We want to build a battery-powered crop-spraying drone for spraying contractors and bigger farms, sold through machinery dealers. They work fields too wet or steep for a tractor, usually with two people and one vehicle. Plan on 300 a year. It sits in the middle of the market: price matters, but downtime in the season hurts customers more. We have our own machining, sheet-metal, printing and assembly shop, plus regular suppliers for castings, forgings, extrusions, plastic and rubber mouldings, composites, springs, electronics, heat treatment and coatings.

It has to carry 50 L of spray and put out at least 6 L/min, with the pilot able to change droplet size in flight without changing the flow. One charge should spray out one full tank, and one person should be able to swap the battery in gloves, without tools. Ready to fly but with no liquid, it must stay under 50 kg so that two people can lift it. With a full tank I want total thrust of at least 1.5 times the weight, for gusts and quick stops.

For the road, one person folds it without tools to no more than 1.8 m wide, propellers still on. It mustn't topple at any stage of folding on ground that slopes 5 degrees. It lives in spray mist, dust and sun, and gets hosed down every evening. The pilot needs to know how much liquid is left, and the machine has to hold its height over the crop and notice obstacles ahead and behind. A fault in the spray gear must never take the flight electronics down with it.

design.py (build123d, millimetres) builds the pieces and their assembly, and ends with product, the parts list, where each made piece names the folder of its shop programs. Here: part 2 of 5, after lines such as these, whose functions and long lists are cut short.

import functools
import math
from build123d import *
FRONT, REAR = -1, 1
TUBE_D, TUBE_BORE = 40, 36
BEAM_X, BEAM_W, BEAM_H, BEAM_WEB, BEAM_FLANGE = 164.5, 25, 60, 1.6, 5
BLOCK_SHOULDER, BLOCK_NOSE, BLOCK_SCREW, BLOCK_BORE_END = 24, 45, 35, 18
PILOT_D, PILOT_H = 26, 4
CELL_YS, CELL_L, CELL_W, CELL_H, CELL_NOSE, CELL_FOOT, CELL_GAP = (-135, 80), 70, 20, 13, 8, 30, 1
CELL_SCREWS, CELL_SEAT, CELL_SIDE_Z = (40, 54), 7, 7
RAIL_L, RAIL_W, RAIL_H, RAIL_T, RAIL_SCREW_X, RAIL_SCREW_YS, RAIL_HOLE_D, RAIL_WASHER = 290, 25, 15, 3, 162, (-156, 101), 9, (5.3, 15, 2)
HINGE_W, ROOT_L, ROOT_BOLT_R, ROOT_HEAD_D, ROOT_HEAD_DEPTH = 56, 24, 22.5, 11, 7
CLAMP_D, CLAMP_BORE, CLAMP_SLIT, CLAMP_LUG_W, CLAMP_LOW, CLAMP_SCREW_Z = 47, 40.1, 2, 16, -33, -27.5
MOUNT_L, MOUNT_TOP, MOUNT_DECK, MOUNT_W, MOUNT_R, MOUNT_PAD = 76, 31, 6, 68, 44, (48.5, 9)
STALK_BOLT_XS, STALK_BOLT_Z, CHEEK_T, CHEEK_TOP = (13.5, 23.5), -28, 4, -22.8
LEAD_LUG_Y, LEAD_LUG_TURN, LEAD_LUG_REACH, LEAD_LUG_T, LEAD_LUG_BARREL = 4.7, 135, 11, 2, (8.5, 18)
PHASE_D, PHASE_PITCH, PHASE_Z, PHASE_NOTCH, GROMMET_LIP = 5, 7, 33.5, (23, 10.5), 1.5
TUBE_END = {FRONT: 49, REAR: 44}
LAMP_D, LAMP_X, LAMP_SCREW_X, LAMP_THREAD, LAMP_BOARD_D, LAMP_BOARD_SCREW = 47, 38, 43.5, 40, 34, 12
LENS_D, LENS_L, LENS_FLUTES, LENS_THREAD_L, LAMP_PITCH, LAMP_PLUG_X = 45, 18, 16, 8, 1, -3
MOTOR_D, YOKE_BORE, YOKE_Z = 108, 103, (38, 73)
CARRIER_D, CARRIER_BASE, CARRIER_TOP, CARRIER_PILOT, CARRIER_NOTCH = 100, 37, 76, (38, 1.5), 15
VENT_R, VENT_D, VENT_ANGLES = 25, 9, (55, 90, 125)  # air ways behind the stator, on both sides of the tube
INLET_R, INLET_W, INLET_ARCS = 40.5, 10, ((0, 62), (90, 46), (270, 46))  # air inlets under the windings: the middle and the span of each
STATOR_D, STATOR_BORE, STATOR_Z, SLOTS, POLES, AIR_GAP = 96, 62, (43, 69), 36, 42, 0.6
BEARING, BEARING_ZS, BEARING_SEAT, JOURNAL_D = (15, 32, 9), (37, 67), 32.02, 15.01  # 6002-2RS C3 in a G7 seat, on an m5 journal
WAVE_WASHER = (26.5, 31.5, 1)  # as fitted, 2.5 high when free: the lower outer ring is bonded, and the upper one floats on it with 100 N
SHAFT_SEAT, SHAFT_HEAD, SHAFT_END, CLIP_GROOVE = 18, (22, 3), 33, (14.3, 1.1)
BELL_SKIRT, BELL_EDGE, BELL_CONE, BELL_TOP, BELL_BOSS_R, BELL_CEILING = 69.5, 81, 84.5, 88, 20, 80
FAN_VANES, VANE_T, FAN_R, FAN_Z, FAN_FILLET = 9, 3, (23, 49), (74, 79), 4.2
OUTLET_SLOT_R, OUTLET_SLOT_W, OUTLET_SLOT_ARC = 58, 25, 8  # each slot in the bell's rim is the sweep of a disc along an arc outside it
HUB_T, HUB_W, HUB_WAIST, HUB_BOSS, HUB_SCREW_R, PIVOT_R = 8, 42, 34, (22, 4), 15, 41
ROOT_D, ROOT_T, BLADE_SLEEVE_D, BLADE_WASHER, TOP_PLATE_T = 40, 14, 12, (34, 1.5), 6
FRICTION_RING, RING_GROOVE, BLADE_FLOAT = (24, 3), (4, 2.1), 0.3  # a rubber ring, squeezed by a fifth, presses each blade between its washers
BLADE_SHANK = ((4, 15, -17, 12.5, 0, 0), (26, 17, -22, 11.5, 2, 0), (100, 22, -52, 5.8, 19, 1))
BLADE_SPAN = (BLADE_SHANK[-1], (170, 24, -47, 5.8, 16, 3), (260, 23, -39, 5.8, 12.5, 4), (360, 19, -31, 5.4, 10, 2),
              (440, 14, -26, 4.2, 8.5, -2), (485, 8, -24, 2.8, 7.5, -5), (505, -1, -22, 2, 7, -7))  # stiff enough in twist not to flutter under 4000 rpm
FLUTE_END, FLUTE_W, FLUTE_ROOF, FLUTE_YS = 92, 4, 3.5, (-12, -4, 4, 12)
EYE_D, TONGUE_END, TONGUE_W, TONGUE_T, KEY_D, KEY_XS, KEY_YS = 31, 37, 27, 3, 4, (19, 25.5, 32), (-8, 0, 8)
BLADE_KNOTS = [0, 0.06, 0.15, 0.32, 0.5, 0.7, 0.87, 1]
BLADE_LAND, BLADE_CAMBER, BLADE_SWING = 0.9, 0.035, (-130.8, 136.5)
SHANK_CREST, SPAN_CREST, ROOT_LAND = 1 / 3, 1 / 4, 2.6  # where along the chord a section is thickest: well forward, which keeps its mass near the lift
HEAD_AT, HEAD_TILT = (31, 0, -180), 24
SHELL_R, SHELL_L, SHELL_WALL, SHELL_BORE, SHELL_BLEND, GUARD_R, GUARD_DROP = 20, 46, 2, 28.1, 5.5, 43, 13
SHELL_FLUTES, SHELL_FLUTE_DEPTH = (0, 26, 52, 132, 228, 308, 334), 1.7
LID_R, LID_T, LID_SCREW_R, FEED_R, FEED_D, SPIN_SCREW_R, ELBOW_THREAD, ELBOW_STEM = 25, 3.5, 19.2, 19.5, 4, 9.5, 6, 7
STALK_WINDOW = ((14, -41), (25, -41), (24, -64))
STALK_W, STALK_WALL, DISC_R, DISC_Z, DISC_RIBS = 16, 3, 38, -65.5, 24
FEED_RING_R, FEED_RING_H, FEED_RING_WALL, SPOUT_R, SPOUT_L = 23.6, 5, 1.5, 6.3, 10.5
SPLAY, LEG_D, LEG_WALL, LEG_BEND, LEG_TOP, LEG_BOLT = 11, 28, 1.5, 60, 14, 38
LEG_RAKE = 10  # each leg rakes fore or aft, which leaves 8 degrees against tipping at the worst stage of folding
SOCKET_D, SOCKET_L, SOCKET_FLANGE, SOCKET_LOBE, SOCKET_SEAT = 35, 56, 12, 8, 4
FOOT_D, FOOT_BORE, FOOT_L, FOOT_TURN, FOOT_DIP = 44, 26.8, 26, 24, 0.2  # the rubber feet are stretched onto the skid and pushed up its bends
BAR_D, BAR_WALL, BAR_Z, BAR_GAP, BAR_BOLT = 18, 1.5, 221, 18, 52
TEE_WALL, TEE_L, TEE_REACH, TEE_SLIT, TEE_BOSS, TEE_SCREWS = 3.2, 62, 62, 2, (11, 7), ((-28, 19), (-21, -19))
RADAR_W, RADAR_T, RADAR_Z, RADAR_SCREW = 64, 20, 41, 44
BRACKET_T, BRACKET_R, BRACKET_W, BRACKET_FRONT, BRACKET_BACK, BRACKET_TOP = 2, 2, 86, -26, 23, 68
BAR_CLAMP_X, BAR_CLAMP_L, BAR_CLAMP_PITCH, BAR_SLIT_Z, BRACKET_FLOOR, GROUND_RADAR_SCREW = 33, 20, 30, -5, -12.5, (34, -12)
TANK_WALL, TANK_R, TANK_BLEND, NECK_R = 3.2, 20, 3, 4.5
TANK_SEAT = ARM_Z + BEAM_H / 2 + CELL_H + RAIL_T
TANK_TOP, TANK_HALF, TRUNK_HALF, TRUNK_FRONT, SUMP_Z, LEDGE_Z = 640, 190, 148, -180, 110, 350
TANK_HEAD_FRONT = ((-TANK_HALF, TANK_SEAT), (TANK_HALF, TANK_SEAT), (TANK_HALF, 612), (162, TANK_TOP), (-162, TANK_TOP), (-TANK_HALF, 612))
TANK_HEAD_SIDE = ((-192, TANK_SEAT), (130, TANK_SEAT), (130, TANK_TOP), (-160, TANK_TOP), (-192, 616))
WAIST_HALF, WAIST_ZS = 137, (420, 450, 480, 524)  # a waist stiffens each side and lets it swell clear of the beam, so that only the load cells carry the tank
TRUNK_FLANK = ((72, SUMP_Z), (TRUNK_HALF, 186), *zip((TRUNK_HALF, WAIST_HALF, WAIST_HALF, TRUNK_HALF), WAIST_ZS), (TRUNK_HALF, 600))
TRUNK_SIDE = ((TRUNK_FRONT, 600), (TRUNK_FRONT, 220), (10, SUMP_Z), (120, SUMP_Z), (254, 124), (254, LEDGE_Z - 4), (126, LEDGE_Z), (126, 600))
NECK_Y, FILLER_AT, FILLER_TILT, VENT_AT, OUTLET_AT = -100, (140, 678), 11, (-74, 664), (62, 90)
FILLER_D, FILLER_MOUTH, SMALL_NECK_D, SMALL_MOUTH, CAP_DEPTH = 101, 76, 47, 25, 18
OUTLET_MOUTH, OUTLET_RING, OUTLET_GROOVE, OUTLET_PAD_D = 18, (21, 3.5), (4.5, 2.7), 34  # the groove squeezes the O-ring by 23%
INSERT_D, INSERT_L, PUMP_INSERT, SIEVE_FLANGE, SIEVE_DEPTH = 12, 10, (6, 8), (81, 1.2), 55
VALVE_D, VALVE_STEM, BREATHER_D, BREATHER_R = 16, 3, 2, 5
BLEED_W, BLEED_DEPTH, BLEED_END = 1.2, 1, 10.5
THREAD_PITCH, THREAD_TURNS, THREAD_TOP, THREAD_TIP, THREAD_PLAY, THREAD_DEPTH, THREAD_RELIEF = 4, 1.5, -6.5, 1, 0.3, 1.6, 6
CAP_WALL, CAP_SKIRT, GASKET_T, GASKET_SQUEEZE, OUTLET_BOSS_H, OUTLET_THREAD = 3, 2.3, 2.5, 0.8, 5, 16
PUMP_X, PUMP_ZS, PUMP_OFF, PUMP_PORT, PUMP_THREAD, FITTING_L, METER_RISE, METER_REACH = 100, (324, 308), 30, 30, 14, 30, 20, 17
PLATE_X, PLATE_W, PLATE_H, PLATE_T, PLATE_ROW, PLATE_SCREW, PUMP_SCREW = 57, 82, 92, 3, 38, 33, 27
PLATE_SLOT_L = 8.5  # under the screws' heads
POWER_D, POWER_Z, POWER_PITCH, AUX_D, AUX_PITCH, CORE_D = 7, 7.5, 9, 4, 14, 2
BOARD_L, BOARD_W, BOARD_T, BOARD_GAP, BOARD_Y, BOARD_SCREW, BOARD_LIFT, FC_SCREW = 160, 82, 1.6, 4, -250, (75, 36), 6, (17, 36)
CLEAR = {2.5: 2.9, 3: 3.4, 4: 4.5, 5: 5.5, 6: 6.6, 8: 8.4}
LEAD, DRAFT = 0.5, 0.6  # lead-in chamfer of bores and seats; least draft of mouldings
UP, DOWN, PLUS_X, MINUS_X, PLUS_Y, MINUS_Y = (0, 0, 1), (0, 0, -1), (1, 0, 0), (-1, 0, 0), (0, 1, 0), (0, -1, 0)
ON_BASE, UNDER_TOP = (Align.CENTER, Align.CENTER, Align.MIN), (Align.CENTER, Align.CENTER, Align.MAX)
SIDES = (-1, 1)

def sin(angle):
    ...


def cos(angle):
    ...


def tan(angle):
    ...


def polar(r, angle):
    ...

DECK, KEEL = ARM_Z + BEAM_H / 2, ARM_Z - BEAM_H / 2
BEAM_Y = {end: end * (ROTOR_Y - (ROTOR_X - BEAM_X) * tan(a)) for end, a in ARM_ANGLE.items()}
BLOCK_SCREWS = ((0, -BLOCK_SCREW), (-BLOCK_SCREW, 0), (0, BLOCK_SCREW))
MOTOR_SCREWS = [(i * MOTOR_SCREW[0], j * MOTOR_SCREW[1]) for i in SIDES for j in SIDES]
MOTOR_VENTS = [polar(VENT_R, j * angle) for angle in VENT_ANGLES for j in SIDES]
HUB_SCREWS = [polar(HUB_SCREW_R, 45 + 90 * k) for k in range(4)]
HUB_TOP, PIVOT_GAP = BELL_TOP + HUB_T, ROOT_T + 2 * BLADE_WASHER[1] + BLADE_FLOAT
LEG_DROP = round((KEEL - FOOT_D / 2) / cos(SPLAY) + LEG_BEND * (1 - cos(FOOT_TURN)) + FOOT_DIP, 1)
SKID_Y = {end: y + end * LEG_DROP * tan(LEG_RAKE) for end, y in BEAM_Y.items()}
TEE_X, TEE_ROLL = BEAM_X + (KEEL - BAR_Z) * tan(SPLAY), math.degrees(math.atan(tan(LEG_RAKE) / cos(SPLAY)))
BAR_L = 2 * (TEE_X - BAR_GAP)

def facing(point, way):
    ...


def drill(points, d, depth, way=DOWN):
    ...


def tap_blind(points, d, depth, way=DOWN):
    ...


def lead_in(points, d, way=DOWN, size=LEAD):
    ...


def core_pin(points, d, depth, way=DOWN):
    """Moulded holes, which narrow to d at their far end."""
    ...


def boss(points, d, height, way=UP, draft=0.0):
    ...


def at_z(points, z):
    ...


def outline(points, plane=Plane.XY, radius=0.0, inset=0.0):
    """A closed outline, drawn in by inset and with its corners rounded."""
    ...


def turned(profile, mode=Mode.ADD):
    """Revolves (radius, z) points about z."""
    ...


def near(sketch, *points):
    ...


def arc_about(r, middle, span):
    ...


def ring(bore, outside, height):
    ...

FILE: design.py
def make_lead_lug():
    """A right-angled lug with a sleeved barrel, crimped onto a power lead."""
    d, length = LEAD_LUG_BARREL
    with BuildPart() as part:
        with BuildSketch():
            Rectangle(LEAD_LUG_REACH, d - 1, align=(Align.MIN, Align.CENTER))
            with Locations((LEAD_LUG_REACH, 0)):
                Circle(5.25)
                Circle(2.65, mode=Mode.SUBTRACT)
        extrude(amount=-LEAD_LUG_T)
        boss([(0, 0, 0)], d, length, DOWN)
        drill([(0, 0, -length)], POWER_D + 0.1, length - 2 * LEAD_LUG_T, UP)
    return part.part


def make_lamp_body():
    with BuildPart() as part:
        turned(LAMP_OUTSIDE + LAMP_INSIDE[::-1])
        for side in SIDES:
            drill([(0, side * LAMP_D / 2, LAMP_SCREW_X - LAMP_X)], 3, 5, (0, -side, 0))
        drill([(i * LAMP_BOARD_SCREW, 0, LAMP_L) for i in SIDES], 3, LAMP_L - LAMP_SEAT)
    return part.part


LAMP_SEAT, LAMP_SHOULDER, LAMP_L = TUBE_END[FRONT] - LAMP_X, 17, 23
LAMP_OUTSIDE = [(LAMP_D / 2, 0), (LAMP_D / 2, LAMP_SHOULDER), (LAMP_THREAD / 2 - 1, LAMP_SHOULDER), (LAMP_THREAD / 2 - 1, LAMP_SHOULDER + 2),
                (LAMP_THREAD / 2, LAMP_SHOULDER + 2), (LAMP_THREAD / 2, LAMP_L - 0.7), (LAMP_THREAD / 2 - 0.7, LAMP_L)]
LAMP_INSIDE = [(TUBE_D / 2 + 0.6, 0), (TUBE_D / 2 + 0.1, LEAD), (TUBE_D / 2 + 0.1, LAMP_SEAT), (8, LAMP_SEAT), (8, LAMP_L)]


def make_lamp_board():
    with BuildPart() as part:
        Cylinder(LAMP_BOARD_D / 2, BOARD_T, align=ON_BASE)
        drill([(i * LAMP_BOARD_SCREW, 0, 0) for i in SIDES], 3.2, BOARD_T, UP)
    return part.part


def lens_room():
    r = (LAMP_THREAD - LAMP_PITCH) / 2
    return [(0, 0), (r + 0.05, 0), (r - 0.15, 13), (r - 3.5, LENS_L - 2.4), (0, LENS_L - 2.2)]


def lens_moulding():
    r = LENS_D / 2
    with BuildPart() as part:
        turned([(0, 0), (r, 0), (r - 0.6, 14), (r - 5, LENS_L - 0.3), (0, LENS_L)])
        with PolarLocations(r - 1.2, LENS_FLUTES):
            Cone(2.2, 1.4, 13, align=ON_BASE)
        turned(lens_room(), Mode.SUBTRACT)
    return part.part


def make_lamp_lens():
    with BuildPart() as part:
        add(lens_moulding())
        drill([(0, 0, 0)], LAMP_THREAD, LENS_THREAD_L, UP)
    return part.part


PLUG_ROOM = [(0, -10), (TUBE_BORE / 2 - 2, -10), (TUBE_BORE / 2 - 2.3, 1), (0, 1)]


def make_tube_plug():
    r = TUBE_BORE / 2 + 0.4
    with BuildPart() as part:
        turned([(0, -10), (r - 1, -10), (r - 8.5 * tan(DRAFT), -8.5), (r, 0), (TUBE_D / 2 + 1, 0), (TUBE_D / 2 + 0.8, 2), (TUBE_D / 2 - 1, 3), (0, 3)])
        turned(PLUG_ROOM, Mode.SUBTRACT)
    return part.part


# ---------------------------------------------------------------- motor
CARRIER_LOW = MOUNT_TOP - CARRIER_PILOT[1]
CARRIER_UNDER = [(CARRIER_PILOT[0] / 2 - LEAD, CARRIER_LOW), (CARRIER_PILOT[0] / 2, CARRIER_LOW + LEAD), (CARRIER_PILOT[0] / 2, MOUNT_TOP),
                 (CARRIER_D / 2 - 4, MOUNT_TOP), (CARRIER_D / 2, CARRIER_BASE - 2), (CARRIER_D / 2, CARRIER_BASE)]
CARRIER_OVER = [(STATOR_BORE / 2 + 2, CARRIER_BASE), (STATOR_BORE / 2 + 2, STATOR_Z[0]), (STATOR_BORE / 2 + 0.025, STATOR_Z[0]),
                (STATOR_BORE / 2 + 0.025, STATOR_Z[1] - 1), (STATOR_BORE / 2 - 0.5, STATOR_Z[1]), (18.5, STATOR_Z[1]), (18.5, CARRIER_TOP)]
WASHER_SEAT = BEARING_ZS[1] - WAVE_WASHER[2]
CARRIER_TOP_SEAT = [(BEARING_SEAT / 2 + LEAD, CARRIER_TOP), (BEARING_SEAT / 2, CARRIER_TOP - LEAD), (BEARING_SEAT / 2, WASHER_SEAT), (14, WASHER_SEAT)]
CARRIER_LOW_SEAT = [(BEARING_SEAT / 2 + LEAD, CARRIER_LOW), (BEARING_SEAT / 2, CARRIER_LOW + LEAD), (BEARING_SEAT / 2, BEARING_ZS[0] + BEARING[2]), (14, BEARING_ZS[0] + BEARING[2])]


def make_stator_carrier():
    """The bell's fan draws air up through its inlets and between the coils, and through its vents behind the stator. The seat of the stator is knurled."""
    with BuildPart() as part:
        turned(CARRIER_UNDER + CARRIER_OVER + CARRIER_TOP_SEAT + CARRIER_LOW_SEAT[::-1])
        drill(at_z(MOTOR_VENTS, STATOR_Z[1]), VENT_D, STATOR_Z[1] - MOUNT_TOP)
        with BuildSketch(Plane.XY.offset(CARRIER_BASE)):
            for middle, span in INLET_ARCS:
                SlotArc(arc_about(INLET_R, middle, span), INLET_W)
        extrude(amount=MOUNT_TOP - CARRIER_BASE, mode=Mode.SUBTRACT)
        drill(at_z(MOTOR_SCREWS, CARRIER_BASE), 4, CARRIER_BASE - MOUNT_TOP)
        with BuildSketch(Plane.XY.offset(CARRIER_BASE)):
            with Locations((-CARRIER_D / 2, 0)):
                RectangleRounded(2 * CARRIER_NOTCH, 3 * PHASE_PITCH + 3, 4.5)
        extrude(amount=MOUNT_TOP - CARRIER_BASE, mode=Mode.SUBTRACT)
    return part.part


def make_stator_core():
    low, high = STATOR_Z
    with BuildPart() as part:
        with BuildSketch(Plane.XY.offset(low)):
            Circle(STATOR_BORE / 2 + 4)
            with PolarLocations(41, SLOTS):
                Rectangle(13, 3.4)
            with PolarLocations(STATOR_D / 2 - 0.85, SLOTS):
                Rectangle(1.5, 6.4)
            Circle(STATOR_BORE / 2, mode=Mode.SUBTRACT)
        extrude(amount=high - low)
    return part.part


def make_stator_winding():
    low, high = STATOR_Z
    with BuildPart() as part:
        with PolarLocations(41, SLOTS):
            with Locations((0, 0, (low + high) / 2)):
                Box(10, 6, high - low + 6)
                Box(10, 3.4, high - low, mode=Mode.SUBTRACT)
        turned([(37, low - 4.5), (40, low - 4.5), (40, low - 2), (37, low - 2)])
        with Locations((-38.5, 0, low - 4)):
            Box(4, 3 * PHASE_PITCH - 3, low - 4 - MOUNT_TOP - 0.8, align=UNDER_TOP)
    return part.part


def make_magnet_ring():
    inner, outer = STATOR_D / 2 + AIR_GAP, YOKE_BORE / 2 - 0.05
    with BuildPart() as part:
        turned([(inner, STATOR_Z[0] - 1), (outer, STATOR_Z[0] - 1), (outer, BELL_SKIRT), (inner, BELL_SKIRT)])
        with PolarLocations(inner, POLES):
            with Locations((0, 0, BELL_SKIRT)):
                Box(4, 1, 30, align=UNDER_TOP, mode=Mode.SUBTRACT)
    return part.part


YOKE_OUTSIDE = [(MOTOR_D / 2 - LEAD, YOKE_Z[0]), (MOTOR_D / 2, YOKE_Z[0] + LEAD), (MOTOR_D / 2, YOKE_Z[1])]
YOKE_INSIDE = [(YOKE_BORE / 2 + 0.3, YOKE_Z[1]), (YOKE_BORE / 2, YOKE_Z[1] - 0.3), (YOKE_BORE / 2, YOKE_Z[0])]


def make_rotor_yoke():
    with BuildPart() as part:
        turned(YOKE_OUTSIDE + YOKE_INSIDE)
    return part.part


BELL_RIM = [(YOKE_BORE / 2 - 0.3, BELL_SKIRT), (YOKE_BORE / 2 + 0.04, BELL_SKIRT + 0.6), (YOKE_BORE / 2 + 0.04, YOKE_Z[1]), (MOTOR_D / 2, YOKE_Z[1]), (MOTOR_D / 2, BELL_EDGE - 1)]
BELL_ROOF = [(MOTOR_D / 2 - 1, BELL_EDGE), (BELL_BOSS_R + 2, BELL_CONE), (BELL_BOSS_R, BELL_TOP)]
BELL_INSIDE = [(YOKE_BORE / 2 - 2, BELL_SKIRT), (YOKE_BORE / 2 - 2, FAN_Z[0] + LEAD), (BELL_BOSS_R, FAN_Z[0] + LEAD), (BELL_BOSS_R, BELL_CEILING), (SHAFT_SEAT / 2, BELL_CEILING)]
FAN_ANGLES = [360 / FAN_VANES * k for k in range(FAN_VANES)]


def fan_channels():
    """The room between the vanes."""
    with BuildPart() as room:
        with BuildSketch(Plane.XY.offset(FAN_Z[0])) as plan:
            Circle(FAN_R[1])
            Circle(FAN_R[0], mode=Mode.SUBTRACT)
            with PolarLocations(sum(FAN_R) / 2, FAN_VANES, FAN_ANGLES[1] / 2):
                Rectangle(FAN_R[1], VANE_T, mode=Mode.SUBTRACT)
            fillet([corner for corner in plan.vertices() if abs(corner.Y) > 0.01], FAN_FILLET)
        extrude(amount=FAN_Z[1] - FAN_Z[0])
    return room.part


def make_rotor_bell():
    """Vanes under its roof make it a centrifugal fan, which blows about 6 L/s out of 1000 mm2 of slots in its rim in hover.
    The seat of the yoke is knurled, so that it carries the torque hot or cold."""
    with BuildPart() as part:
        turned(BELL_RIM + BELL_ROOF + [(SHAFT_SEAT / 2, BELL_TOP)] + BELL_INSIDE[::-1])
        lead_in([(0, 0, BELL_TOP)], SHAFT_SEAT)
        drill(at_z(HUB_SCREWS, BELL_TOP), 4, 12)
        add(fan_channels(), mode=Mode.SUBTRACT)
        with BuildSketch(Plane.XY.offset(FAN_Z[0])):
            for angle in FAN_ANGLES:
                SlotArc(arc_about(OUTLET_SLOT_R, angle, OUTLET_SLOT_ARC), OUTLET_SLOT_W)
        extrude(amount=FAN_Z[1] - FAN_Z[0], mode=Mode.SUBTRACT)
    return part.part


SHAFT_PROFILE = [(JOURNAL_D / 2 - LEAD, SHAFT_END), (JOURNAL_D / 2, SHAFT_END + LEAD), (JOURNAL_D / 2, CARRIER_TOP), (SHAFT_SEAT / 2 - 0.3, CARRIER_TOP),
                 (SHAFT_SEAT / 2 + 0.025, CARRIER_TOP + 1), (SHAFT_SEAT / 2 + 0.025, BELL_TOP), (SHAFT_HEAD[0] / 2 - 0.03, BELL_TOP),
                 (SHAFT_HEAD[0] / 2 - 0.03, BELL_TOP + SHAFT_HEAD[1] - LEAD), (SHAFT_HEAD[0] / 2 - LEAD, BELL_TOP + SHAFT_HEAD[1])]


def make_rotor_shaft():
    d, wide = CLIP_GROOVE
    top = BEARING_ZS[0]
    with BuildPart() as part:
        turned([(0, SHAFT_END), *SHAFT_PROFILE, (0, BELL_TOP + SHAFT_HEAD[1])])
        turned([(d / 2, top - wide), (9, top - wide), (9, top), (d / 2, top)], Mode.SUBTRACT)
    return part.part


def bearing_ring(outer):
    """The row of balls is drawn as a rib of the outer ring, in the track of the inner one"""
    bore, outside, wide = BEARING
    r, face = (10.25, outside / 2) if outer else (10.2, bore / 2)
    with BuildPart() as part:
        turned([(face, 0), (r, 0), (r, 3), (r - 1, wide / 2), (r, wide - 3), (r, wide), (face, wide)])
    return part.part


def make_circlip():
    """DIN 471, 15 x 1."""
    with BuildPart() as part:
        with BuildSketch():
            with Locations((0.4, 0)):
                Circle(9)
            with Locations((-8.8, 0)):
                RectangleRounded(4, 9, 1.5)
            Circle(CLIP_GROOVE[0] / 2, mode=Mode.SUBTRACT)
            with Locations((-9, 0)):
                Rectangle(6, 2, mode=Mode.SUBTRACT)
        extrude(amount=-1)
    return part.part


# ---------------------------------------------------------------- propeller
def hub_plan(waist):
    with BuildSketch() as plan:
        half = [(PIVOT_R + 20, 9), (PIVOT_R + 10, HUB_W / 2), (PIVOT_R - 10, HUB_W / 2), (PIVOT_R - 24, waist / 2)]
        upper = half + [(-x, y) for x, y in half[::-1]]
        Polygon(*upper, *[(x, -y) for x, y in upper[::-1]], align=None)
        fillet(plan.vertices(), 9)
    return plan.sketch


def make_propeller_hub():
    pivots = [(i * PIVOT_R, 0) for i in SIDES]
    with BuildPart() as part:
        extrude(hub_plan(HUB_WAIST + 2), HUB_T)
        boss(at_z(pivots, 0), *HUB_BOSS, DOWN)
        drill(at_z(pivots, HUB_T), 8, HUB_T + HUB_BOSS[1])
        with BuildSketch(Plane.XY.offset(HUB_T)):
            with Locations(*pivots):
                Circle((sum(FRICTION_RING) + RING_GROOVE[0]) / 2)
                Circle((sum(FRICTION_RING) - RING_GROOVE[0]) / 2, mode=Mode.SUBTRACT)
        extrude(amount=-RING_GROOVE[1], mode=Mode.SUBTRACT)
        drill([(0, 0, HUB_T)], SHAFT_HEAD[0], HUB_T)
        lead_in([(0, 0, 0)], SHAFT_HEAD[0], UP)
        drill(at_z(HUB_SCREWS, HUB_T), CLEAR[4], HUB_T)
    return part.part


def make_hub_plate():
    with BuildPart() as part:
        extrude(hub_plan(HUB_WAIST - 8), TOP_PLATE_T)
        drill([(i * PIVOT_R, 0, TOP_PLATE_T) for i in SIDES], CLEAR[8], TOP_PLATE_T)
        with BuildSketch():
            with GridLocations(28, 0, 2, 1):
                SlotOverall(22, 11)
        extrude(amount=TOP_PLATE_T, mode=Mode.SUBTRACT)
    return part.part


SLEEVE_OUTSIDE = [(BLADE_SLEEVE_D / 2 - 0.4, 0), (BLADE_SLEEVE_D / 2 - 0.1, 0.3), (BLADE_SLEEVE_D / 2 - 0.1, PIVOT_GAP - 0.3), (BLADE_SLEEVE_D / 2 - 0.4, PIVOT_GAP)]


def make_blade_sleeve():
    with BuildPart() as part:
        turned(SLEEVE_OUTSIDE + [(4.1, PIVOT_GAP), (4.1, 0)])
    return part.part


def blade_line(station, face, hand):
    """Points from the leading to the trailing edge, on the upper face (1), the camber line (0) or the lower face (-1)."""
    x, lead, trail, thick, pitch, rise = station
    chord, crest, points = lead - trail, SPAN_CREST if station in BLADE_SPAN else SHANK_CREST, []
    for s in (0, 0.04, 0.12, 0.3, 0.5, 0.7, 0.87, 1):
        y = lead - s * chord
        fullness = math.sqrt(s / crest * ((1 - s) / (1 - crest)) ** (1 / crest - 1))
        camber = BLADE_CAMBER * chord * 4 * s * (1 - s) * min(pitch / 7, 1)
        points.append(Vector(x, hand * y, rise + y * tan(pitch) + camber + face * (BLADE_LAND + (thick - BLADE_LAND) * fullness) / 2))
    return points


def blade_section(station, hand):
    upper, lower = blade_line(station, 1, hand), blade_line(station, -1, hand)
    return Face(Wire([Edge.make_spline(upper, parameters=BLADE_KNOTS), Edge.make_line(upper[-1], lower[-1]),
                      Edge.make_spline(lower, parameters=BLADE_KNOTS), Edge.make_line(lower[0], upper[0])]))


def under_blade(station, hand):
    """All that lies under a station's camber line."""
    line = blade_line(station, 0, hand)
    corners = [line[-1], *[Vector(station[0], hand * y, z) for y, z in ((-120, line[-1].Z), (-120, -80), (120, -80), (120, line[0].Z))], line[0]]
    return Face(Wire([Edge.make_spline(line, parameters=BLADE_KNOTS), *[Edge.make_line(a, b) for a, b in zip(corners, corners[1:])]]))


def shank_flutes(hand):
    """They core out the shank from below."""
    with BuildPart() as flutes:
        loft([Pos(0, 0, max(0.7, s[3] / 2 - FLUTE_ROOF)) * under_blade(s, hand) for s in BLADE_SHANK], ruled=True)
        with BuildSketch(Plane.XY.offset(-15)):
            for y in FLUTE_YS:
                SlotArc(Edge.make_line((TONGUE_END + FLUTE_W / 2 + 0.8, hand * y), (FLUTE_END, hand * y)), FLUTE_W)
        extrude(amount=30, taper=1, mode=Mode.INTERSECT)
    return flutes.part


def blade(hand):
    """hand 1 turns anticlockwise seen from above. Origin on the pivot, in the middle of the root, which is moulded round a metal eye.
    Blades are paired by moment and balanced on their hub."""
    r, h = ROOT_D / 2, ROOT_T / 2
    with BuildPart() as part:
        loft([blade_section(s, hand) for s in BLADE_SHANK], ruled=True)
        loft([blade_section(s, hand) for s in BLADE_SPAN])
        turned([(0, -h), (r - 0.3, -h), (r, -ROOT_LAND / 2), (r, ROOT_LAND / 2), (r - 0.3, h), (0, h)])
        add(shank_flutes(hand), mode=Mode.SUBTRACT)
        add(make_blade_eye(), mode=Mode.SUBTRACT)
        drill([(0, 0, h)], EYE_D - 1, ROOT_T)
    return part.part


def make_blade_eye():
    """It bears on the sleeve and between the washers, and its tongue reaches into the shank, where the plastic keys through its holes."""
    with BuildPart() as part:
        Cylinder(EYE_D / 2, ROOT_T)
        with BuildSketch() as plan:
            RectangleRounded(TONGUE_END, TONGUE_W, 2, align=(Align.MIN, Align.CENTER))
            Circle(EYE_D / 2)
            fillet([corner for corner in plan.vertices() if abs(Vector(corner).length - EYE_D / 2) < 0.01 and abs(corner.Y) > 1], 7)
        extrude(amount=TONGUE_T / 2, both=True)
        drill([(x, y, TONGUE_T / 2) for x in KEY_XS for y in KEY_YS], KEY_D, TONGUE_T)
        Cylinder(BLADE_SLEEVE_D / 2, ROOT_T, mode=Mode.SUBTRACT)
        for side in SIDES:
            lead_in([(0, 0, side * ROOT_T / 2)], BLADE_SLEEVE_D, (0, 0, -side))
    return part.part


def make_anticlockwise_blade():
    return blade(1)


def make_clockwise_blade():
    return blade(-1)


# ---------------------------------------------------------------- atomizer
HEAD = Pos(HEAD_AT) * Rot(0, HEAD_TILT, 0)
LID_SCREWS = [(0, j * LID_SCREW_R) for j in SIDES]
SPIN_LEAD_AT = (-5, 11)
NIPPLE_KNEE, NIPPLE_WAY, NIPPLE_L = Vector(0, 0, 6), Vector(-sin(45), 0, cos(45)), 16


def stalk_gap():
    """The room between the fork's cheeks."""
    half, floor = CLAMP_LUG_W / 2, CLAMP_LOW - 0.5
    with BuildPart() as gap:
        extrude(outline([(-half, floor), (half, floor), (half + 100 * tan(DRAFT), floor + 100), (-half - 100 * tan(DRAFT), floor + 100)], Plane.YZ, 1), 200, both=True)
    return gap.part


def lid_holes():
    """For the screws and the motor's lead, and a notch that clears the hose elbow."""
    with BuildPart() as holes:
        for points, d in ((LID_SCREWS, CLEAR[3]), ([SPIN_LEAD_AT], 4.5)):
            boss(at_z(points, 0), d + 0.08, LID_T, draft=DRAFT)
        with BuildSketch():
            with Locations((-FEED_R - 5, 0)):
                SlotOverall(22, 12)
        extrude(amount=LID_T, taper=1)
    return holes.part


def make_spray_stalk():
    """A fork that two bolts of its own hold on the motor mount's lugs, a ribbed stem, and the lid of the atomizer."""
    foot = [tuple((HEAD * Pos(x, 0, 1)).position)[::2] for x in (21, -2)]
    left, right = STALK_BOLT_XS[0] - 5.5, STALK_BOLT_XS[1] + 5.5
    stem = [(left, CLAMP_LOW), (right, CLAMP_LOW), (right, CLAMP_LOW - 7), (31, -62), (53, -162), *foot, (30, -158), (14, -62), (left, CLAMP_LOW - 7)]
    cheek = [(left, CLAMP_LOW - 4.4), (right, CLAMP_LOW - 4.4), (right, CHEEK_TOP), (left, CHEEK_TOP)]
    roof = [(-LID_R, 0), (LID_R, 0), (LID_R, LID_T - LID_R * tan(DRAFT)), (0, LID_T), (-LID_R, LID_T - LID_R * tan(DRAFT))]
    with BuildPart() as lid:
        Cylinder(LID_R, LID_T, align=ON_BASE)
        extrude(outline(roof, Plane.YZ), LID_R, both=True, mode=Mode.INTERSECT)
    with BuildPart() as part:
        extrude(outline(stem, Plane.XZ), STALK_W / 2, both=True, taper=1.5)
        for side in SIDES:
            extrude(outline(cheek, Plane.XZ.offset(-side * (CLAMP_LUG_W / 2 - 0.5)), 2), CHEEK_T + 0.5, dir=(0, side, 0), taper=1)
            pocket = outline(stem, Plane.XZ.offset(-side * STALK_W / 2), inset=STALK_WALL) & Pos(0, 0, CLAMP_LOW - 4.5) * Box(200, 200, 200, align=UNDER_TOP, mode=Mode.PRIVATE)
            extrude(pocket, (STALK_W - STALK_WALL) / 2, dir=(0, -side, 0), taper=2, mode=Mode.SUBTRACT)
        extrude(outline(STALK_WINDOW, Plane.XZ, 1.5), STALK_W, both=True, mode=Mode.SUBTRACT)
        add(HEAD * lid.part)
        add([stalk_gap(), HEAD * lid_holes()], mode=Mode.SUBTRACT)
        drill([(x, -20, STALK_BOLT_Z) for x in STALK_BOLT_XS], CLEAR[4], 40, PLUS_Y)
    return part.part


SHELL_FLOOR, SHELL_RIM = SHELL_WALL - SHELL_L, -SHELL_L - GUARD_DROP
GUARD_OVER = [(LID_R, SHELL_FLOOR), (GUARD_R, SHELL_RIM + 1.2), (GUARD_R, SHELL_RIM)]
GUARD_UNDER = [(GUARD_R - 1.5, SHELL_RIM), (LID_R - 1, -SHELL_L)]


def make_atomizer_shell():
    """The motor lies against its bore, and the liquid in the wall's channel carries the heat away. The inside is"""
    with BuildPart() as part:
        turned([(0, SHELL_FLOOR), *GUARD_OVER, *GUARD_UNDER, (0, -SHELL_L)])
        with BuildSketch() as plan:
            with Locations(Rot(0, 0, 180)):
                Circle(SHELL_R)
            with Locations((-FEED_R, 0)):
                Circle(5.2)
            with Locations(*LID_SCREWS):
                Circle(3.2)
            fillet([v for v in plan.vertices() if abs(Vector(v).length - SHELL_R) < 0.01], SHELL_BLEND)
            with Locations(*[polar(SHELL_R - SHELL_FLUTE_DEPTH + SHELL_BLEND, angle) for angle in SHELL_FLUTES]):
                Circle(SHELL_BLEND, mode=Mode.SUBTRACT)
            Circle(SHELL_BORE / 2, mode=Mode.SUBTRACT)
        extrude(amount=SHELL_FLOOR)
        lead_in([(0, 0, 0)], SHELL_BORE)
        tap_blind(at_z(LID_SCREWS, 0), 3, 7)
        tap_blind(at_z(LID_SCREWS, -SHELL_L), 3, 7, UP)
        tap_blind([(-FEED_R, 0, 0)], ELBOW_THREAD, ELBOW_STEM + 2)
        drill([(-FEED_R, 0, 0)], FEED_D, SHELL_L)
        drill([(0, 0, SHELL_FLOOR)], 9, SHELL_WALL)
        drill([(0, j * SPIN_SCREW_R, SHELL_FLOOR) for j in SIDES], CLEAR[3], SHELL_WALL)
    return part.part

def make_atomizer_motor():
    floor = SHELL_FLOOR
    with BuildPart() as part:
        turned([(2.55, floor - 1.5), (4.4, floor - 1.5), (4.4, floor), (14, floor), (14, -6), (0, -6), (0, -9), (9, -9), (9, floor + 7), (2.55, floor + 7)])
        drill([(0, j * SPIN_SCREW_R, floor) for j in SIDES], 3, 5, UP)
    return part.part


def make_atomizer_spindle():
    floor = SHELL_FLOOR
    with BuildPart() as part:
        turned([(0, -9.1), (8.5, -9.1), (8.5, floor + 7.1), (2.5, floor + 7.1), (2.5, DISC_Z + 8), (2, DISC_Z + 8), (2, DISC_Z - 6), (0, DISC_Z - 6)])
        with Locations((2.5, 0, DISC_Z)):
            Box(2, 5, 8, align=ON_BASE, mode=Mode.SUBTRACT)
        with Locations((2.5, 0, DISC_Z)):
            Box(2, 5, 6, align=UNDER_TOP, mode=Mode.SUBTRACT)
    return part.part


def feed_ring_room():
    floor = FEED_RING_WALL - FEED_RING_H
    return [(0, 0), (FEED_RING_R - FEED_RING_WALL, 0), (FEED_RING_R - FEED_RING_WALL - 0.1, floor), (SPOUT_R + 1.2, floor), (SPOUT_R + 0.2, floor - 1),
            (SPOUT_R, -FEED_RING_H - SPOUT_L), (0, -FEED_RING_H - SPOUT_L)]


def make_feed_ring():
    """It gathers the liquid under the shell and lets it down all round the spindle into the disc's well."""
    spout, low = SPOUT_R + FEED_RING_WALL, -FEED_RING_H - SPOUT_L
    with BuildPart() as part:
        turned([(0, 0), (FEED_RING_R, 0), (FEED_RING_R - 0.1, -FEED_RING_H), (spout + 0.2, -FEED_RING_H), (spout, low), (0, low)])
        turned(feed_ring_room(), Mode.SUBTRACT)
        boss(at_z(LID_SCREWS, FEED_RING_WALL - FEED_RING_H), 6.6, FEED_RING_H - FEED_RING_WALL, draft=2)
        drill(at_z(LID_SCREWS, 0), CLEAR[3], FEED_RING_H)
    return part.part


DISC_UNDER = [(0, 0), (9, 0), (14.5, 2.5), (FEED_R + 4, 2.5), (DISC_R, 4.1)]
DISC_OVER = [(DISC_R, 5.3), (FEED_R + 4, 4.5), (14, 4.5), (8.5, 2), (4.6, 2), (4.4, 8), (0, 8)]


def make_atomizer_disc():
    """A well round the hub takes the liquid, and ribs fling it out."""
    with BuildPart() as part:
        turned(DISC_UNDER + DISC_OVER)
        with PolarLocations(DISC_R - 7, DISC_RIBS):
            with Locations((0, 0, 4.3)):
                Box(13, 1.2, 1.8, align=ON_BASE)
        with BuildSketch():
            Circle(2.05)
            with Locations((2.55, 0)):
                Rectangle(2, 5, mode=Mode.SUBTRACT)
        extrude(amount=8, mode=Mode.SUBTRACT)
    return part.part


def make_hose_elbow():
    """Swivel elbow, M6 to 8 mm hose. Its valve keeps the tank from draining through a stopped pump."""
    with BuildPart() as part:
        turned([(0, -ELBOW_STEM), (ELBOW_THREAD / 2, -ELBOW_STEM), (ELBOW_THREAD / 2, 0), (5.5, 0), (5.5, 9), (3, 11), (0, 11)])
        boss([NIPPLE_KNEE], 10.4, NIPPLE_L, NIPPLE_WAY)
        drill([NIPPLE_KNEE + NIPPLE_WAY * 1.5], 8, NIPPLE_L, NIPPLE_WAY)
        drill([(0, 0, -ELBOW_STEM)], 3.6, ELBOW_STEM + 9, UP)
    return part.part


# ---------------------------------------------------------------- landing gear
TEE_WAY = Vector(sin(SPLAY) * cos(LEG_RAKE), 0, -math.hypot(sin(LEG_RAKE), cos(SPLAY) * cos(LEG_RAKE)))  # the raked leg, as its tee sees it


def leg_lean(hand):
    """The leg's own axes in its socket: it runs down z, splayed toward +x and raked toward hand * y."""
    return Plane(Rot(0, -SPLAY, 0) * Rot(hand * LEG_RAKE, 0, 0))


def make_leg_socket():
    way, across = -leg_lean(1).z_dir, leg_lean(1).y_dir
    with BuildPart() as part:
        with BuildSketch() as plan:
            Polygon((SOCKET_D / 2 + 4, -12), (SOCKET_D / 2 + 4, 12), (SOCKET_LOBE, BLOCK_SCREW + SOCKET_LOBE), (-SOCKET_LOBE, BLOCK_SCREW + SOCKET_LOBE),
                    (-BLOCK_SCREW - SOCKET_LOBE, SOCKET_LOBE), (-BLOCK_SCREW - SOCKET_LOBE, -SOCKET_LOBE), (-SOCKET_LOBE, -BLOCK_SCREW - SOCKET_LOBE),
                    (SOCKET_LOBE, -BLOCK_SCREW - SOCKET_LOBE), align=None)
            fillet(plan.vertices(), 7)
        extrude(amount=-30)
        split(bisect_by=Plane(way * SOCKET_FLANGE, z_dir=way), keep=Keep.BOTTOM)
        boss([way * SOCKET_FLANGE], SOCKET_D, SOCKET_L - SOCKET_FLANGE, way)
        turned([(0, 0), (PILOT_D / 2 - 0.05, 0), (PILOT_D / 2 - 0.05, PILOT_H - 1), (PILOT_D / 2 - 0.55, PILOT_H - LEAD), (0, PILOT_H - LEAD)])
        drill([way * SOCKET_L], LEG_D + 0.2, SOCKET_L - LEG_TOP, -way)
        lead_in([way * SOCKET_L], LEG_D + 0.2, -way, 1)
        drill(at_z(BLOCK_SCREWS, 0), CLEAR[6], 30)
        drill(at_z(BLOCK_SCREWS, -SOCKET_SEAT), ROOT_HEAD_D, 30)
        for side in SIDES:
            mouth = way * LEG_BOLT + across * side * SOCKET_D / 2
            drill([mouth], 11, 1, across * -side)
            drill([mouth], CLEAR[5], SOCKET_D / 2, across * -side)
    return part.part


def make_mirrored_leg_socket():
    socket = make_leg_socket()
    with BuildPart() as part:
        mirror(socket, Plane.XZ)
    return part.part


def make_leg():
    """Both legs of one side and the skid between them, in the plane of the splay."""
    front, rear = (Plane(Pos(0, BEAM_Y[end], 0) * Rot(end * LEG_RAKE, 0, 0)).offset(-LEG_TOP) for end in (FRONT, REAR))
    with BuildPart() as part:
        with BuildLine(Plane.YZ) as path:
            FilletPolyline(tuple(front.origin)[1:], (SKID_Y[FRONT], -LEG_DROP), (SKID_Y[REAR], -LEG_DROP), tuple(rear.origin)[1:], radius=LEG_BEND)
        with BuildSketch(front):
            Circle(LEG_D / 2)
            Circle(LEG_D / 2 - LEG_WALL, mode=Mode.SUBTRACT)
        sweep(path=path.line)
        for top in (front, rear):
            drill([top.from_local_coords((0, -LEG_D, LEG_TOP - LEG_BOLT))], CLEAR[5], 2 * LEG_D, top.y_dir)
    return part.part


def make_foot():
    r, bore, half = FOOT_D / 2, FOOT_BORE / 2, FOOT_L / 2
    with BuildPart() as part:
        turned([(bore + 1, -half), (r - 4, -half), (r - 0.6, 6 - half), (r, 0), (r - 0.6, half - 6), (r - 4, half), (bore + 1, half), (bore, half - 1), (bore, 1 - half)])
    return part.part


def make_crossbar():
    with BuildPart() as part:
        with BuildSketch(Plane.YZ):
            Circle(BAR_D / 2)
            Circle(BAR_D / 2 - BAR_WALL, mode=Mode.SUBTRACT)
        extrude(amount=BAR_L / 2, both=True)
        drill([(i * (TEE_X - BAR_BOLT), -BAR_D, 0) for i in SIDES], CLEAR[4], 2 * BAR_D, PLUS_Y)
    return part.part


TEE_BAR_BOSS = BAR_D / 2 + TEE_WALL + 0.3


def make_leg_tee():
    """A slit collar round the leg at +x, whose two cheeks also grip the crossbar."""
    screws, bolt = [(x, 0, z) for x, z in TEE_SCREWS], [(-BAR_BOLT, 0, 0)]
    web = [(-6, 29), (-31, 26), (-46, 8), (-46, -8), (-24, -26), (2, -29)]
    slit = [TEE_WAY * TEE_L, TEE_WAY * -TEE_L, (-2 * TEE_REACH, 0, TEE_L), (-2 * TEE_REACH, 0, -TEE_L)]
    with BuildPart() as part:
        boss([TEE_WAY * -TEE_L / 2], LEG_D + 2 * TEE_WALL, TEE_L, TEE_WAY)
        boss([(0, 0, 0)], BAR_D + 2 * TEE_WALL, TEE_REACH, MINUS_X)
        for way in (PLUS_Y, MINUS_Y):
            extrude(outline(web, Plane.XZ, 4), TEE_WALL + TEE_SLIT / 2, dir=way, taper=2)
            boss(screws, *TEE_BOSS, way, 2)
            boss(bolt, TEE_BOSS[0], TEE_BAR_BOSS, way, 2)
            drill(screws + bolt, CLEAR[4], LEG_D, way)
        drill([TEE_WAY * -TEE_L], LEG_D + 0.1, 2 * TEE_L, TEE_WAY)
        drill([(LEAD - BAR_GAP, 0, 0)], BAR_D + 0.1, TEE_REACH, MINUS_X)
        lead_in([TEE_WAY * TEE_L / 2], LEG_D + 0.1, -TEE_WAY, 1)
        lead_in([(-TEE_REACH, 0, 0)], BAR_D + 0.1, PLUS_X, 1)
        extrude(outline([tuple(p)[::2] for p in slit], Plane.XZ), TEE_SLIT / 2, both=True, mode=Mode.SUBTRACT)
    return part.part


BRACKET_FLOOR_HOLES = [(i * BAR_CLAMP_X, j * BAR_CLAMP_PITCH / 2) for i in SIDES for j in SIDES]
GROUND_RADAR_HOLES = [(i * GROUND_RADAR_SCREW[0] / 2, i * GROUND_RADAR_SCREW[1]) for i in SIDES]
RADAR_HOLES = [(i * RADAR_SCREW / 2, RADAR_Z) for i in SIDES]
BRACKET_LEAD_HOLE = (0, RADAR_Z - 14, 10)


def make_radar_bracket():
    """Origin on the crossbar's axis."""
    floor = BRACKET_FLOOR
    with BuildPart() as part:
        with BuildSketch(Plane.YZ) as section:
            Polygon((BRACKET_BACK, floor), (BRACKET_FRONT, floor), (BRACKET_FRONT, BRACKET_TOP), (BRACKET_FRONT - BRACKET_T, BRACKET_TOP),
                    (BRACKET_FRONT - BRACKET_T, floor - BRACKET_T), (BRACKET_BACK, floor - BRACKET_T), align=None)
            fillet(near(section, (BRACKET_FRONT, floor)), BRACKET_R)
            fillet(near(section, (BRACKET_FRONT - BRACKET_T, floor - BRACKET_T)), BRACKET_R + BRACKET_T)
        extrude(amount=BRACKET_W / 2, both=True)
        half = bracket_face()
        extrude(outline([(half[0][0], -20), *half, *[(-x, z) for x, z in half[::-1]], (-half[0][0], -20)], Plane.XZ), 60, both=True, mode=Mode.INTERSECT)
        drill(at_z(BRACKET_FLOOR_HOLES, floor), CLEAR[4], BRACKET_T)
        drill(at_z(GROUND_RADAR_HOLES, floor), CLEAR[3], BRACKET_T)
        drill([(x, BRACKET_FRONT, z) for x, z in RADAR_HOLES], CLEAR[3], BRACKET_T, MINUS_Y)
        drill([(BRACKET_LEAD_HOLE[0], BRACKET_FRONT, BRACKET_LEAD_HOLE[1])], BRACKET_LEAD_HOLE[2], BRACKET_T, MINUS_Y)
    return part.part


def bracket_face():
    return [(BRACKET_W / 2, 4), (RADAR_W / 2 - 2, 14), (RADAR_W / 2 - 2, BRACKET_TOP - 4), (RADAR_W / 2 - 6, BRACKET_TOP)]


def bar_clamp_section():
    reach = BAR_CLAMP_PITCH / 2 + 4.5
    with BuildSketch(Plane.YZ) as section:
        with Locations((0, (BRACKET_FLOOR + 2) / 2)):
            RectangleRounded(2 * reach, 2 - BRACKET_FLOOR, 1)
        Circle(-BRACKET_FLOOR - 0.5)
        Circle(BAR_D / 2 + 0.05, mode=Mode.SUBTRACT)
    return section.sketch


def make_bar_clamp():
    """A slit collar, by which the radar's pitch is set."""
    screws = [(0, j * BAR_CLAMP_PITCH / 2, BRACKET_FLOOR) for j in SIDES]
    with BuildPart() as part:
        extrude(bar_clamp_section(), BAR_CLAMP_L / 2, both=True)
        lead_in([(-BAR_CLAMP_L / 2, 0, 0)], BAR_D + 0.1, PLUS_X)
        with Locations((0, BAR_D, BAR_SLIT_Z)):
            Box(BAR_CLAMP_L, 2 * BAR_D, CLAMP_SLIT, mode=Mode.SUBTRACT)
        drill(screws, CLEAR[4], BAR_SLIT_Z + CLAMP_SLIT / 2 - BRACKET_FLOOR, UP)
        drill(screws, 4, BAR_D, UP)
    return part.part


def make_radar():
    with BuildPart() as part:
        with BuildSketch():
            RectangleRounded(RADAR_W, RADAR_W + 2, 5)
        extrude(amount=RADAR_T)
        fillet(part.edges().group_by(Axis.Z)[-1], 2.5)
        drill([(i * RADAR_SCREW / 2, 0, 0) for i in SIDES], 3, 8, UP)
    return part.part


def make_terrain_radar():
    with BuildPart() as part:
        with BuildSketch():
            with Locations((0, -12)):
                RectangleRounded(RADAR_W - 6, RADAR_W, 5)
        extrude(amount=-11)
        fillet(part.edges().group_by(Axis.Z)[0], 2.5)
        drill(at_z(GROUND_RADAR_HOLES, 0), 3, 8)
    return part.part


# ---------------------------------------------------------------- tank
FILLER = Pos(FILLER_AT[0], NECK_Y, FILLER_AT[1]) * Rot(0, FILLER_TILT, 0)
VENT = Pos(VENT_AT[0], NECK_Y, VENT_AT[1])
OUTLET = Pos(0, *OUTLET_AT) * Rot(180, 0, 0)
NECKS = ((FILLER, FILLER_D, FILLER_MOUTH, 75), (VENT, SMALL_NECK_D, SMALL_MOUTH, 40), (OUTLET, SMALL_NECK_D, OUTLET_MOUTH, 36))
PLATE_SCREWS = [(-PLATE_SCREW, PLATE_ROW), (PLATE_SCREW, PLATE_ROW), (0, -PLATE_ROW)]
PLATES = [(i * (PUMP_X - PLATE_X), z) for i, z in zip(SIDES, PUMP_ZS)]
TANK_INSERTS = [(x + u, TRUNK_FRONT, z + v) for x, z in PLATES for u, v in PLATE_SCREWS]
TANK_SEATS = [(i * RAIL_SCREW_X, y, TANK_SEAT) for i in SIDES for y in RAIL_SCREW_YS]


TRUNK_END = [*TRUNK_FLANK, *[(-x, z) for x, z in TRUNK_FLANK[::-1]]]
TRUNK_HOLLOWS = ([corner for corner in TRUNK_END if abs(corner[0]) == WAIST_HALF], [TRUNK_SIDE[-2]])


def tank_block(end, side, inset, hollows=((), ())):
    """What an end view and a side view have in common, with all edges rounded; hollows: the inside corners of each view."""
    with BuildPart() as block:
        for points, corners, plane, mode in zip((end, side), hollows, (Plane.XZ, Plane.YZ), (Mode.ADD, Mode.INTERSECT)):
            with BuildSketch(plane) as view:
                add(outline(points, inset=TANK_R))
                if corners:
                    fillet(near(view, *corners), TANK_R + 2 * TANK_BLEND)
            extrude(amount=400, both=True, mode=mode)
        offset(amount=TANK_R - inset, kind=Kind.ARC)
    return block.part


@functools.cache
def stub(d, height, radius):
    with BuildPart(mode=Mode.PRIVATE) as part:
        Cylinder(d / 2, height, align=ON_BASE)
        if radius:
            fillet(part.edges().group_by(Axis.Z)[-1], radius)
    return part.part


def neck_root(d):
    return d - 2 * (THREAD_DEPTH + THREAD_PLAY)


def thread_form(tip, top, turns):
    """A right-hand thread with 30 degree flanks out to the radius tip; top is the middle of its upper end."""
    foot, low = tip - THREAD_DEPTH - 0.4, top - turns * THREAD_PITCH
    wide = THREAD_TIP / 2 + (tip - foot) * tan(30)
    section = outline([(foot, low - wide), (tip, low - THREAD_TIP / 2), (tip, low + THREAD_TIP / 2), (foot, low + wide)], Plane.XZ)
    with BuildPart(mode=Mode.PRIVATE) as form:
        sweep(section, Edge.make_helix(THREAD_PITCH, top - low, tip, (0, 0, low)), is_frenet=True)
    return form.part.rotate(Axis.Z, 90)


@functools.cache
def tank_body(inset=0.0):
    with BuildPart() as body:
        add(tank_block(TANK_HEAD_FRONT, TANK_HEAD_SIDE, inset))
        add(tank_block(TRUNK_END, TRUNK_SIDE, inset, TRUNK_HOLLOWS))
        fillet(body.edges(Select.NEW), TANK_BLEND + inset)
        for place, d, _, length in NECKS:
            add(place * Pos(0, 0, -length) * stub(neck_root(d) - 2 * inset, length - inset, NECK_R - inset / 2))
            fillet(body.edges(Select.NEW), TANK_BLEND + inset)
            if not inset:
                add(place * thread_form(d / 2 - THREAD_PLAY, THREAD_TOP, THREAD_TURNS))
        for d, points, way in ((PUMP_INSERT[0], TANK_INSERTS, PLUS_Y), (INSERT_D, TANK_SEATS, UP)):
            pocket = stub(d + 2 * inset, INSERT_L + inset, 1.2 * inset)
            with Locations(*[facing(p, way) for p in points]):
                add(pocket, mode=Mode.SUBTRACT)
                if inset:
                    Cone(d / 2 + 1.2 + 2 * inset, d / 2 + inset, 1.2 + inset, align=ON_BASE, mode=Mode.SUBTRACT)
    return body.part


def make_tank():
    with BuildPart() as part:
        add(tank_body())
        add(tank_body(TANK_WALL), mode=Mode.SUBTRACT)
        for place, _, mouth, _ in NECKS:
            with Locations(place):
                Cylinder(mouth / 2, 2 * TANK_WALL + 2, mode=Mode.SUBTRACT)
    return part.part


# The height at which a cap's groove crosses its +y, with the lower flank bearing on the neck's thread
CAP_GROOVE_Z = THREAD_TOP - THREAD_TURNS * THREAD_PITCH - GASKET_T + GASKET_SQUEEZE + 0.15


def cap_room(neck):
    bore = neck / 2 - THREAD_DEPTH
    return [(0, 0), (bore - 0.1, 0), (bore + 0.2, -CAP_DEPTH), (0, -CAP_DEPTH)]


def cap_cup(neck, ribs):
    """A ribbed cup; origin on the face that presses the gasket."""
    r = neck / 2 + CAP_SKIRT
    turned([(0, CAP_WALL), (r - 2.5, CAP_WALL), (r - 0.2, 1), (r + 0.2, -CAP_DEPTH), (0, -CAP_DEPTH)])
    with PolarLocations(r - 0.9, ribs):
        with Locations((0, 0, -CAP_DEPTH)):
            Cone(2.8, 2, CAP_DEPTH, align=ON_BASE)
    turned(cap_room(neck), Mode.SUBTRACT)


def cap_thread(neck):
    """It is turned into the moulding and runs out in a relief"""
    drill([(0, 0, -LEAD)], neck + THREAD_PLAY, THREAD_RELIEF - LEAD)
    with Locations(*[(0, 0, CAP_GROOVE_Z + k * THREAD_PITCH) for k in range(-1, 4)]):
        add(thread_form(neck / 2, 0, 1), mode=Mode.SUBTRACT)


def filler_moulding():
    with BuildPart() as part:
        cap_cup(FILLER_D, 18)
        turned([(3.2, CAP_WALL), (6, CAP_WALL), (5.6, CAP_WALL + 3), (3.4, CAP_WALL + 3)])
    return part.part


def vent_moulding():
    """A bleed groove across the umbrella's seat lets air out as the shut tank warms."""
    with BuildPart() as part:
        cap_cup(SMALL_NECK_D, 14)
        drill([(0, 0, 0)], VALVE_STEM, CAP_WALL, UP)
        drill([polar(BREATHER_R, 60 * k) for k in range(6)], BREATHER_D, CAP_WALL, UP)
        with BuildSketch():
            with Locations(((BREATHER_R + BLEED_END) / 2, 0)):
                SlotCenterToCenter(BLEED_END - BREATHER_R, BLEED_W)
        extrude(amount=BLEED_DEPTH, taper=DRAFT, mode=Mode.SUBTRACT)
    return part.part


def outlet_groove():
    outside, (wide, deep) = OUTLET_RING[0] / 2 + OUTLET_RING[1], OUTLET_GROOVE
    return [(outside - wide, 0), (outside, 0), (outside - 0.05, deep), (outside - wide + 0.05, deep)]


def outlet_moulding():
    """It is tightened until it seats hard on the neck, round the O-ring in its groove.."""
    pad = CAP_WALL + OUTLET_GROOVE[1]
    with BuildPart() as part:
        cap_cup(SMALL_NECK_D, 14)
        turned([(0, CAP_WALL), (OUTLET_PAD_D / 2, CAP_WALL), (OUTLET_PAD_D / 2 - OUTLET_GROOVE[1], pad), (0, pad)])
        turned(outlet_groove(), Mode.SUBTRACT)
        boss([(0, 0, CAP_WALL)], OUTLET_THREAD + 7, OUTLET_BOSS_H, draft=2)
        core_pin([(0, 0, CAP_WALL + OUTLET_BOSS_H)], OUTLET_THREAD - 2, CAP_WALL + OUTLET_BOSS_H)
    return part.part


def make_filler_cap():
    with BuildPart() as part:
        add(filler_moulding())
        cap_thread(FILLER_D)
    return part.part


def make_vent_cap():
    with BuildPart() as part:
        add(vent_moulding())
        cap_thread(SMALL_NECK_D)
    return part.part


def make_outlet_cap():
    with BuildPart() as part:
        add(outlet_moulding())
        cap_thread(SMALL_NECK_D)
        drill([(0, 0, 0)], OUTLET_THREAD, CAP_WALL + OUTLET_BOSS_H, UP)
    return part.part


def make_breather_valve():
    """An umbrella under the vent cap's holes: air comes in as the pumps draw, and splashes stay in."""
    r = VALVE_STEM / 2
    with BuildPart() as part:
        turned([(0, -1.5), (2 * r, -1.5), (VALVE_D / 2, -0.5), (VALVE_D / 2, 0), (r, 0), (r, CAP_WALL), (r + 0.6, CAP_WALL), (r - 0.5, CAP_WALL + 2), (0, CAP_WALL + 2)])
    return part.part


def make_filler_sieve():
    """A basket that hangs in the filler by its flange; its mesh is drawn as slots"""
    r, (flange, high) = FILLER_MOUTH / 2 - LEAD, SIEVE_FLANGE
    with BuildPart() as part:
        turned([(0, -SIEVE_DEPTH), (r - 4, -SIEVE_DEPTH), (r, 0), (flange / 2, 0), (flange / 2, high), (r - high, high), (r - 4 - high, high - SIEVE_DEPTH), (0, high - SIEVE_DEPTH)])
        with BuildSketch(Plane.XY.offset(-SIEVE_DEPTH)):
            with PolarLocations(r / 2, 8):
                SlotOverall(r / 2, 6)
        extrude(amount=high, mode=Mode.SUBTRACT)
    return part.part


RAIL_MID, RAIL_LEG = sum(CELL_YS) / 2, CELL_W / 2 + RAIL_T


def make_tank_rail():
    """An angle under the tank's shoulder, whose wide holes take the moulding's shrinkage."""
    with BuildPart() as part:
        extrude(outline([(0, 0), (RAIL_W, 0), (RAIL_W, RAIL_T), (RAIL_T, RAIL_T), (RAIL_T, RAIL_H), (0, RAIL_H)], Plane.YZ), RAIL_L / 2, both=True)
        drill([(y - RAIL_MID, BEAM_X + RAIL_LEG - RAIL_SCREW_X, 0) for y in RAIL_SCREW_YS], RAIL_HOLE_D, RAIL_T, UP)
        drill([(y - RAIL_MID, 0, TANK_SEAT - DECK - CELL_SIDE_Z) for y in CELL_YS], CLEAR[5], RAIL_T, PLUS_Y)
    return part.part


def make_filler_gasket():
    return ring(SIEVE_FLANGE[0] + 1, neck_root(FILLER_D), GASKET_T)


def make_neck_gasket():
    return ring(SMALL_MOUTH + 3, neck_root(SMALL_NECK_D), GASKET_T)


TEE_AXIS, COCK_AT, COCK_PLUG, COCK_END, COCK_HANDLE = 14, -32, (12, 8), -50, 30


def make_outlet_tee():
    """Push-in tee for 10 mm hose. Each branch holds a mesh strainer, and the drain cock behind empties the tank past them.
    The cock turns across the cap's axis, so that working it cannot unscrew the cap.."""
    stem, (plug, half) = -CAP_WALL - OUTLET_BOSS_H, COCK_PLUG
    with BuildPart() as part:
        turned([(0, stem), (OUTLET_THREAD / 2, stem), (OUTLET_THREAD / 2, 0), (11, 0), (11, 5), (7, 5), (7, TEE_AXIS), (0, TEE_AXIS)])
        boss([(-28, 0, TEE_AXIS)], 17, 56, PLUS_X)
        boss([(0, 0, TEE_AXIS)], 13, -COCK_END, MINUS_Y)
        boss([(-half - 2, COCK_AT, TEE_AXIS)], plug + 6, 2 * half + 2, PLUS_X)
        drill([(-28, 0, TEE_AXIS)], 10, 56, PLUS_X)
        drill([(0, 0, TEE_AXIS)], 10, TEE_AXIS - stem)
        drill([(0, 0, TEE_AXIS)], 8, -COCK_END, MINUS_Y)
        drill([(half, COCK_AT, TEE_AXIS)], plug, 2 * half, MINUS_X)
    return part.part


def make_drain_cock():
    """The plug and its handle, shut."""
    plug, half = COCK_PLUG
    with BuildPart() as part:
        Cylinder(plug / 2 - 0.02, 2 * half)
        with BuildSketch(Plane.XY.offset(half)):
            SlotOverall(COCK_HANDLE, 8)
        extrude(amount=5)
        drill([(-plug, 0, 0)], 7, 2 * plug, PLUS_X)
    return part.part


# ---------------------------------------------------------------- pumps
def make_pump_plate():
    """Its three screw slots point to its middle, so they take the tank's shrinkage and still locate it."""
    with BuildPart() as part:
        with BuildSketch():
            RectangleRounded(PLATE_W, PLATE_H, 5)
            for x, y in PLATE_SCREWS:
                with Locations((x, y)):
                    SlotOverall(PLATE_SLOT_L, CLEAR[5], rotation=math.degrees(math.atan2(y, x)), mode=Mode.SUBTRACT)
            with Locations((0, PLATE_ROW)):
                with GridLocations(16, 0, 3, 1):
                    SlotOverall(10, 6, mode=Mode.SUBTRACT)
        extrude(amount=PLATE_T)
        screws = [(i * PUMP_SCREW, 0, 0) for i in SIDES]
        drill(screws, CLEAR[3], PLATE_T, UP)
        lead_in(screws, CLEAR[3], UP, 1.7)
    return part.part


def make_pump_motor():
    """Ribbed can with its foot; the rotor turns inside."""
    with BuildPart() as part:
        with BuildSketch(Plane.YZ.offset(34)):
            RectangleRounded(50, 54, 16)
            for turn in (-50, -25, 0, 25, 50):
                with Locations(polar(25.5, 180 + turn)):
                    Rectangle(6, 3.5, rotation=turn)
        extrude(amount=54)
        boss([(88, 0, 0)], 48, 8, PLUS_X, 8)
        with Locations((PLATE_X + 6, PUMP_OFF - 4, 0)):
            Box(58, 8, 30)
        with Locations((PLATE_X - PUMP_SCREW + 0.5, PUMP_OFF - 3, 0)):
            Box(12, 6, 14)
        drill([(PLATE_X + i * PUMP_SCREW, PUMP_OFF, 0) for i in SIDES], 3, 5.8, MINUS_Y)
        drill([(34, 0, 0)], 36, 50, PLUS_X)
        drill([(84, 0, 0)], 8.1, 8, PLUS_X)
    return part.part


def make_pump_head():
    """Its valves take in below and deliver above, as the arrow on the pressure switch says."""
    with BuildPart() as part:
        with Locations((9, -3, 0)):
            Box(50, 52, 46)
        fillet(part.edges().filter_by(Axis.Y), 7)
        with BuildSketch(Plane.XZ.offset(29)):
            with Locations((6, 0)):
                RectangleRounded(28, 26, 8)
        extrude(amount=5, taper=15)
        with Locations(*[(6, -34, z) for z in (-6, 0, 6)]):
            Box(20, 2.4, 2)  # ribs on the valve cover
        with Locations((-27, -3, 0)):
            Box(22, 30, 32)
        boss([(-38, -3, 0)], 5, 5, MINUS_X)  # the screw that sets the switch
        extrude(outline([(-31, -6), (-25, -6), (-28, 7)], Plane.XZ.offset(18)), 0.6)
        boss([(0, 0, -PUMP_PORT)], 20, 2 * PUMP_PORT)
        for side in SIDES:
            drill([(0, 0, side * PUMP_PORT)], PUMP_THREAD, 9, (0, 0, -side))
        drill([(0, 0, PUMP_PORT)], 8, 2 * PUMP_PORT)
        drill([(34, 0, 0)], 30, 20, MINUS_X)
    return part.part
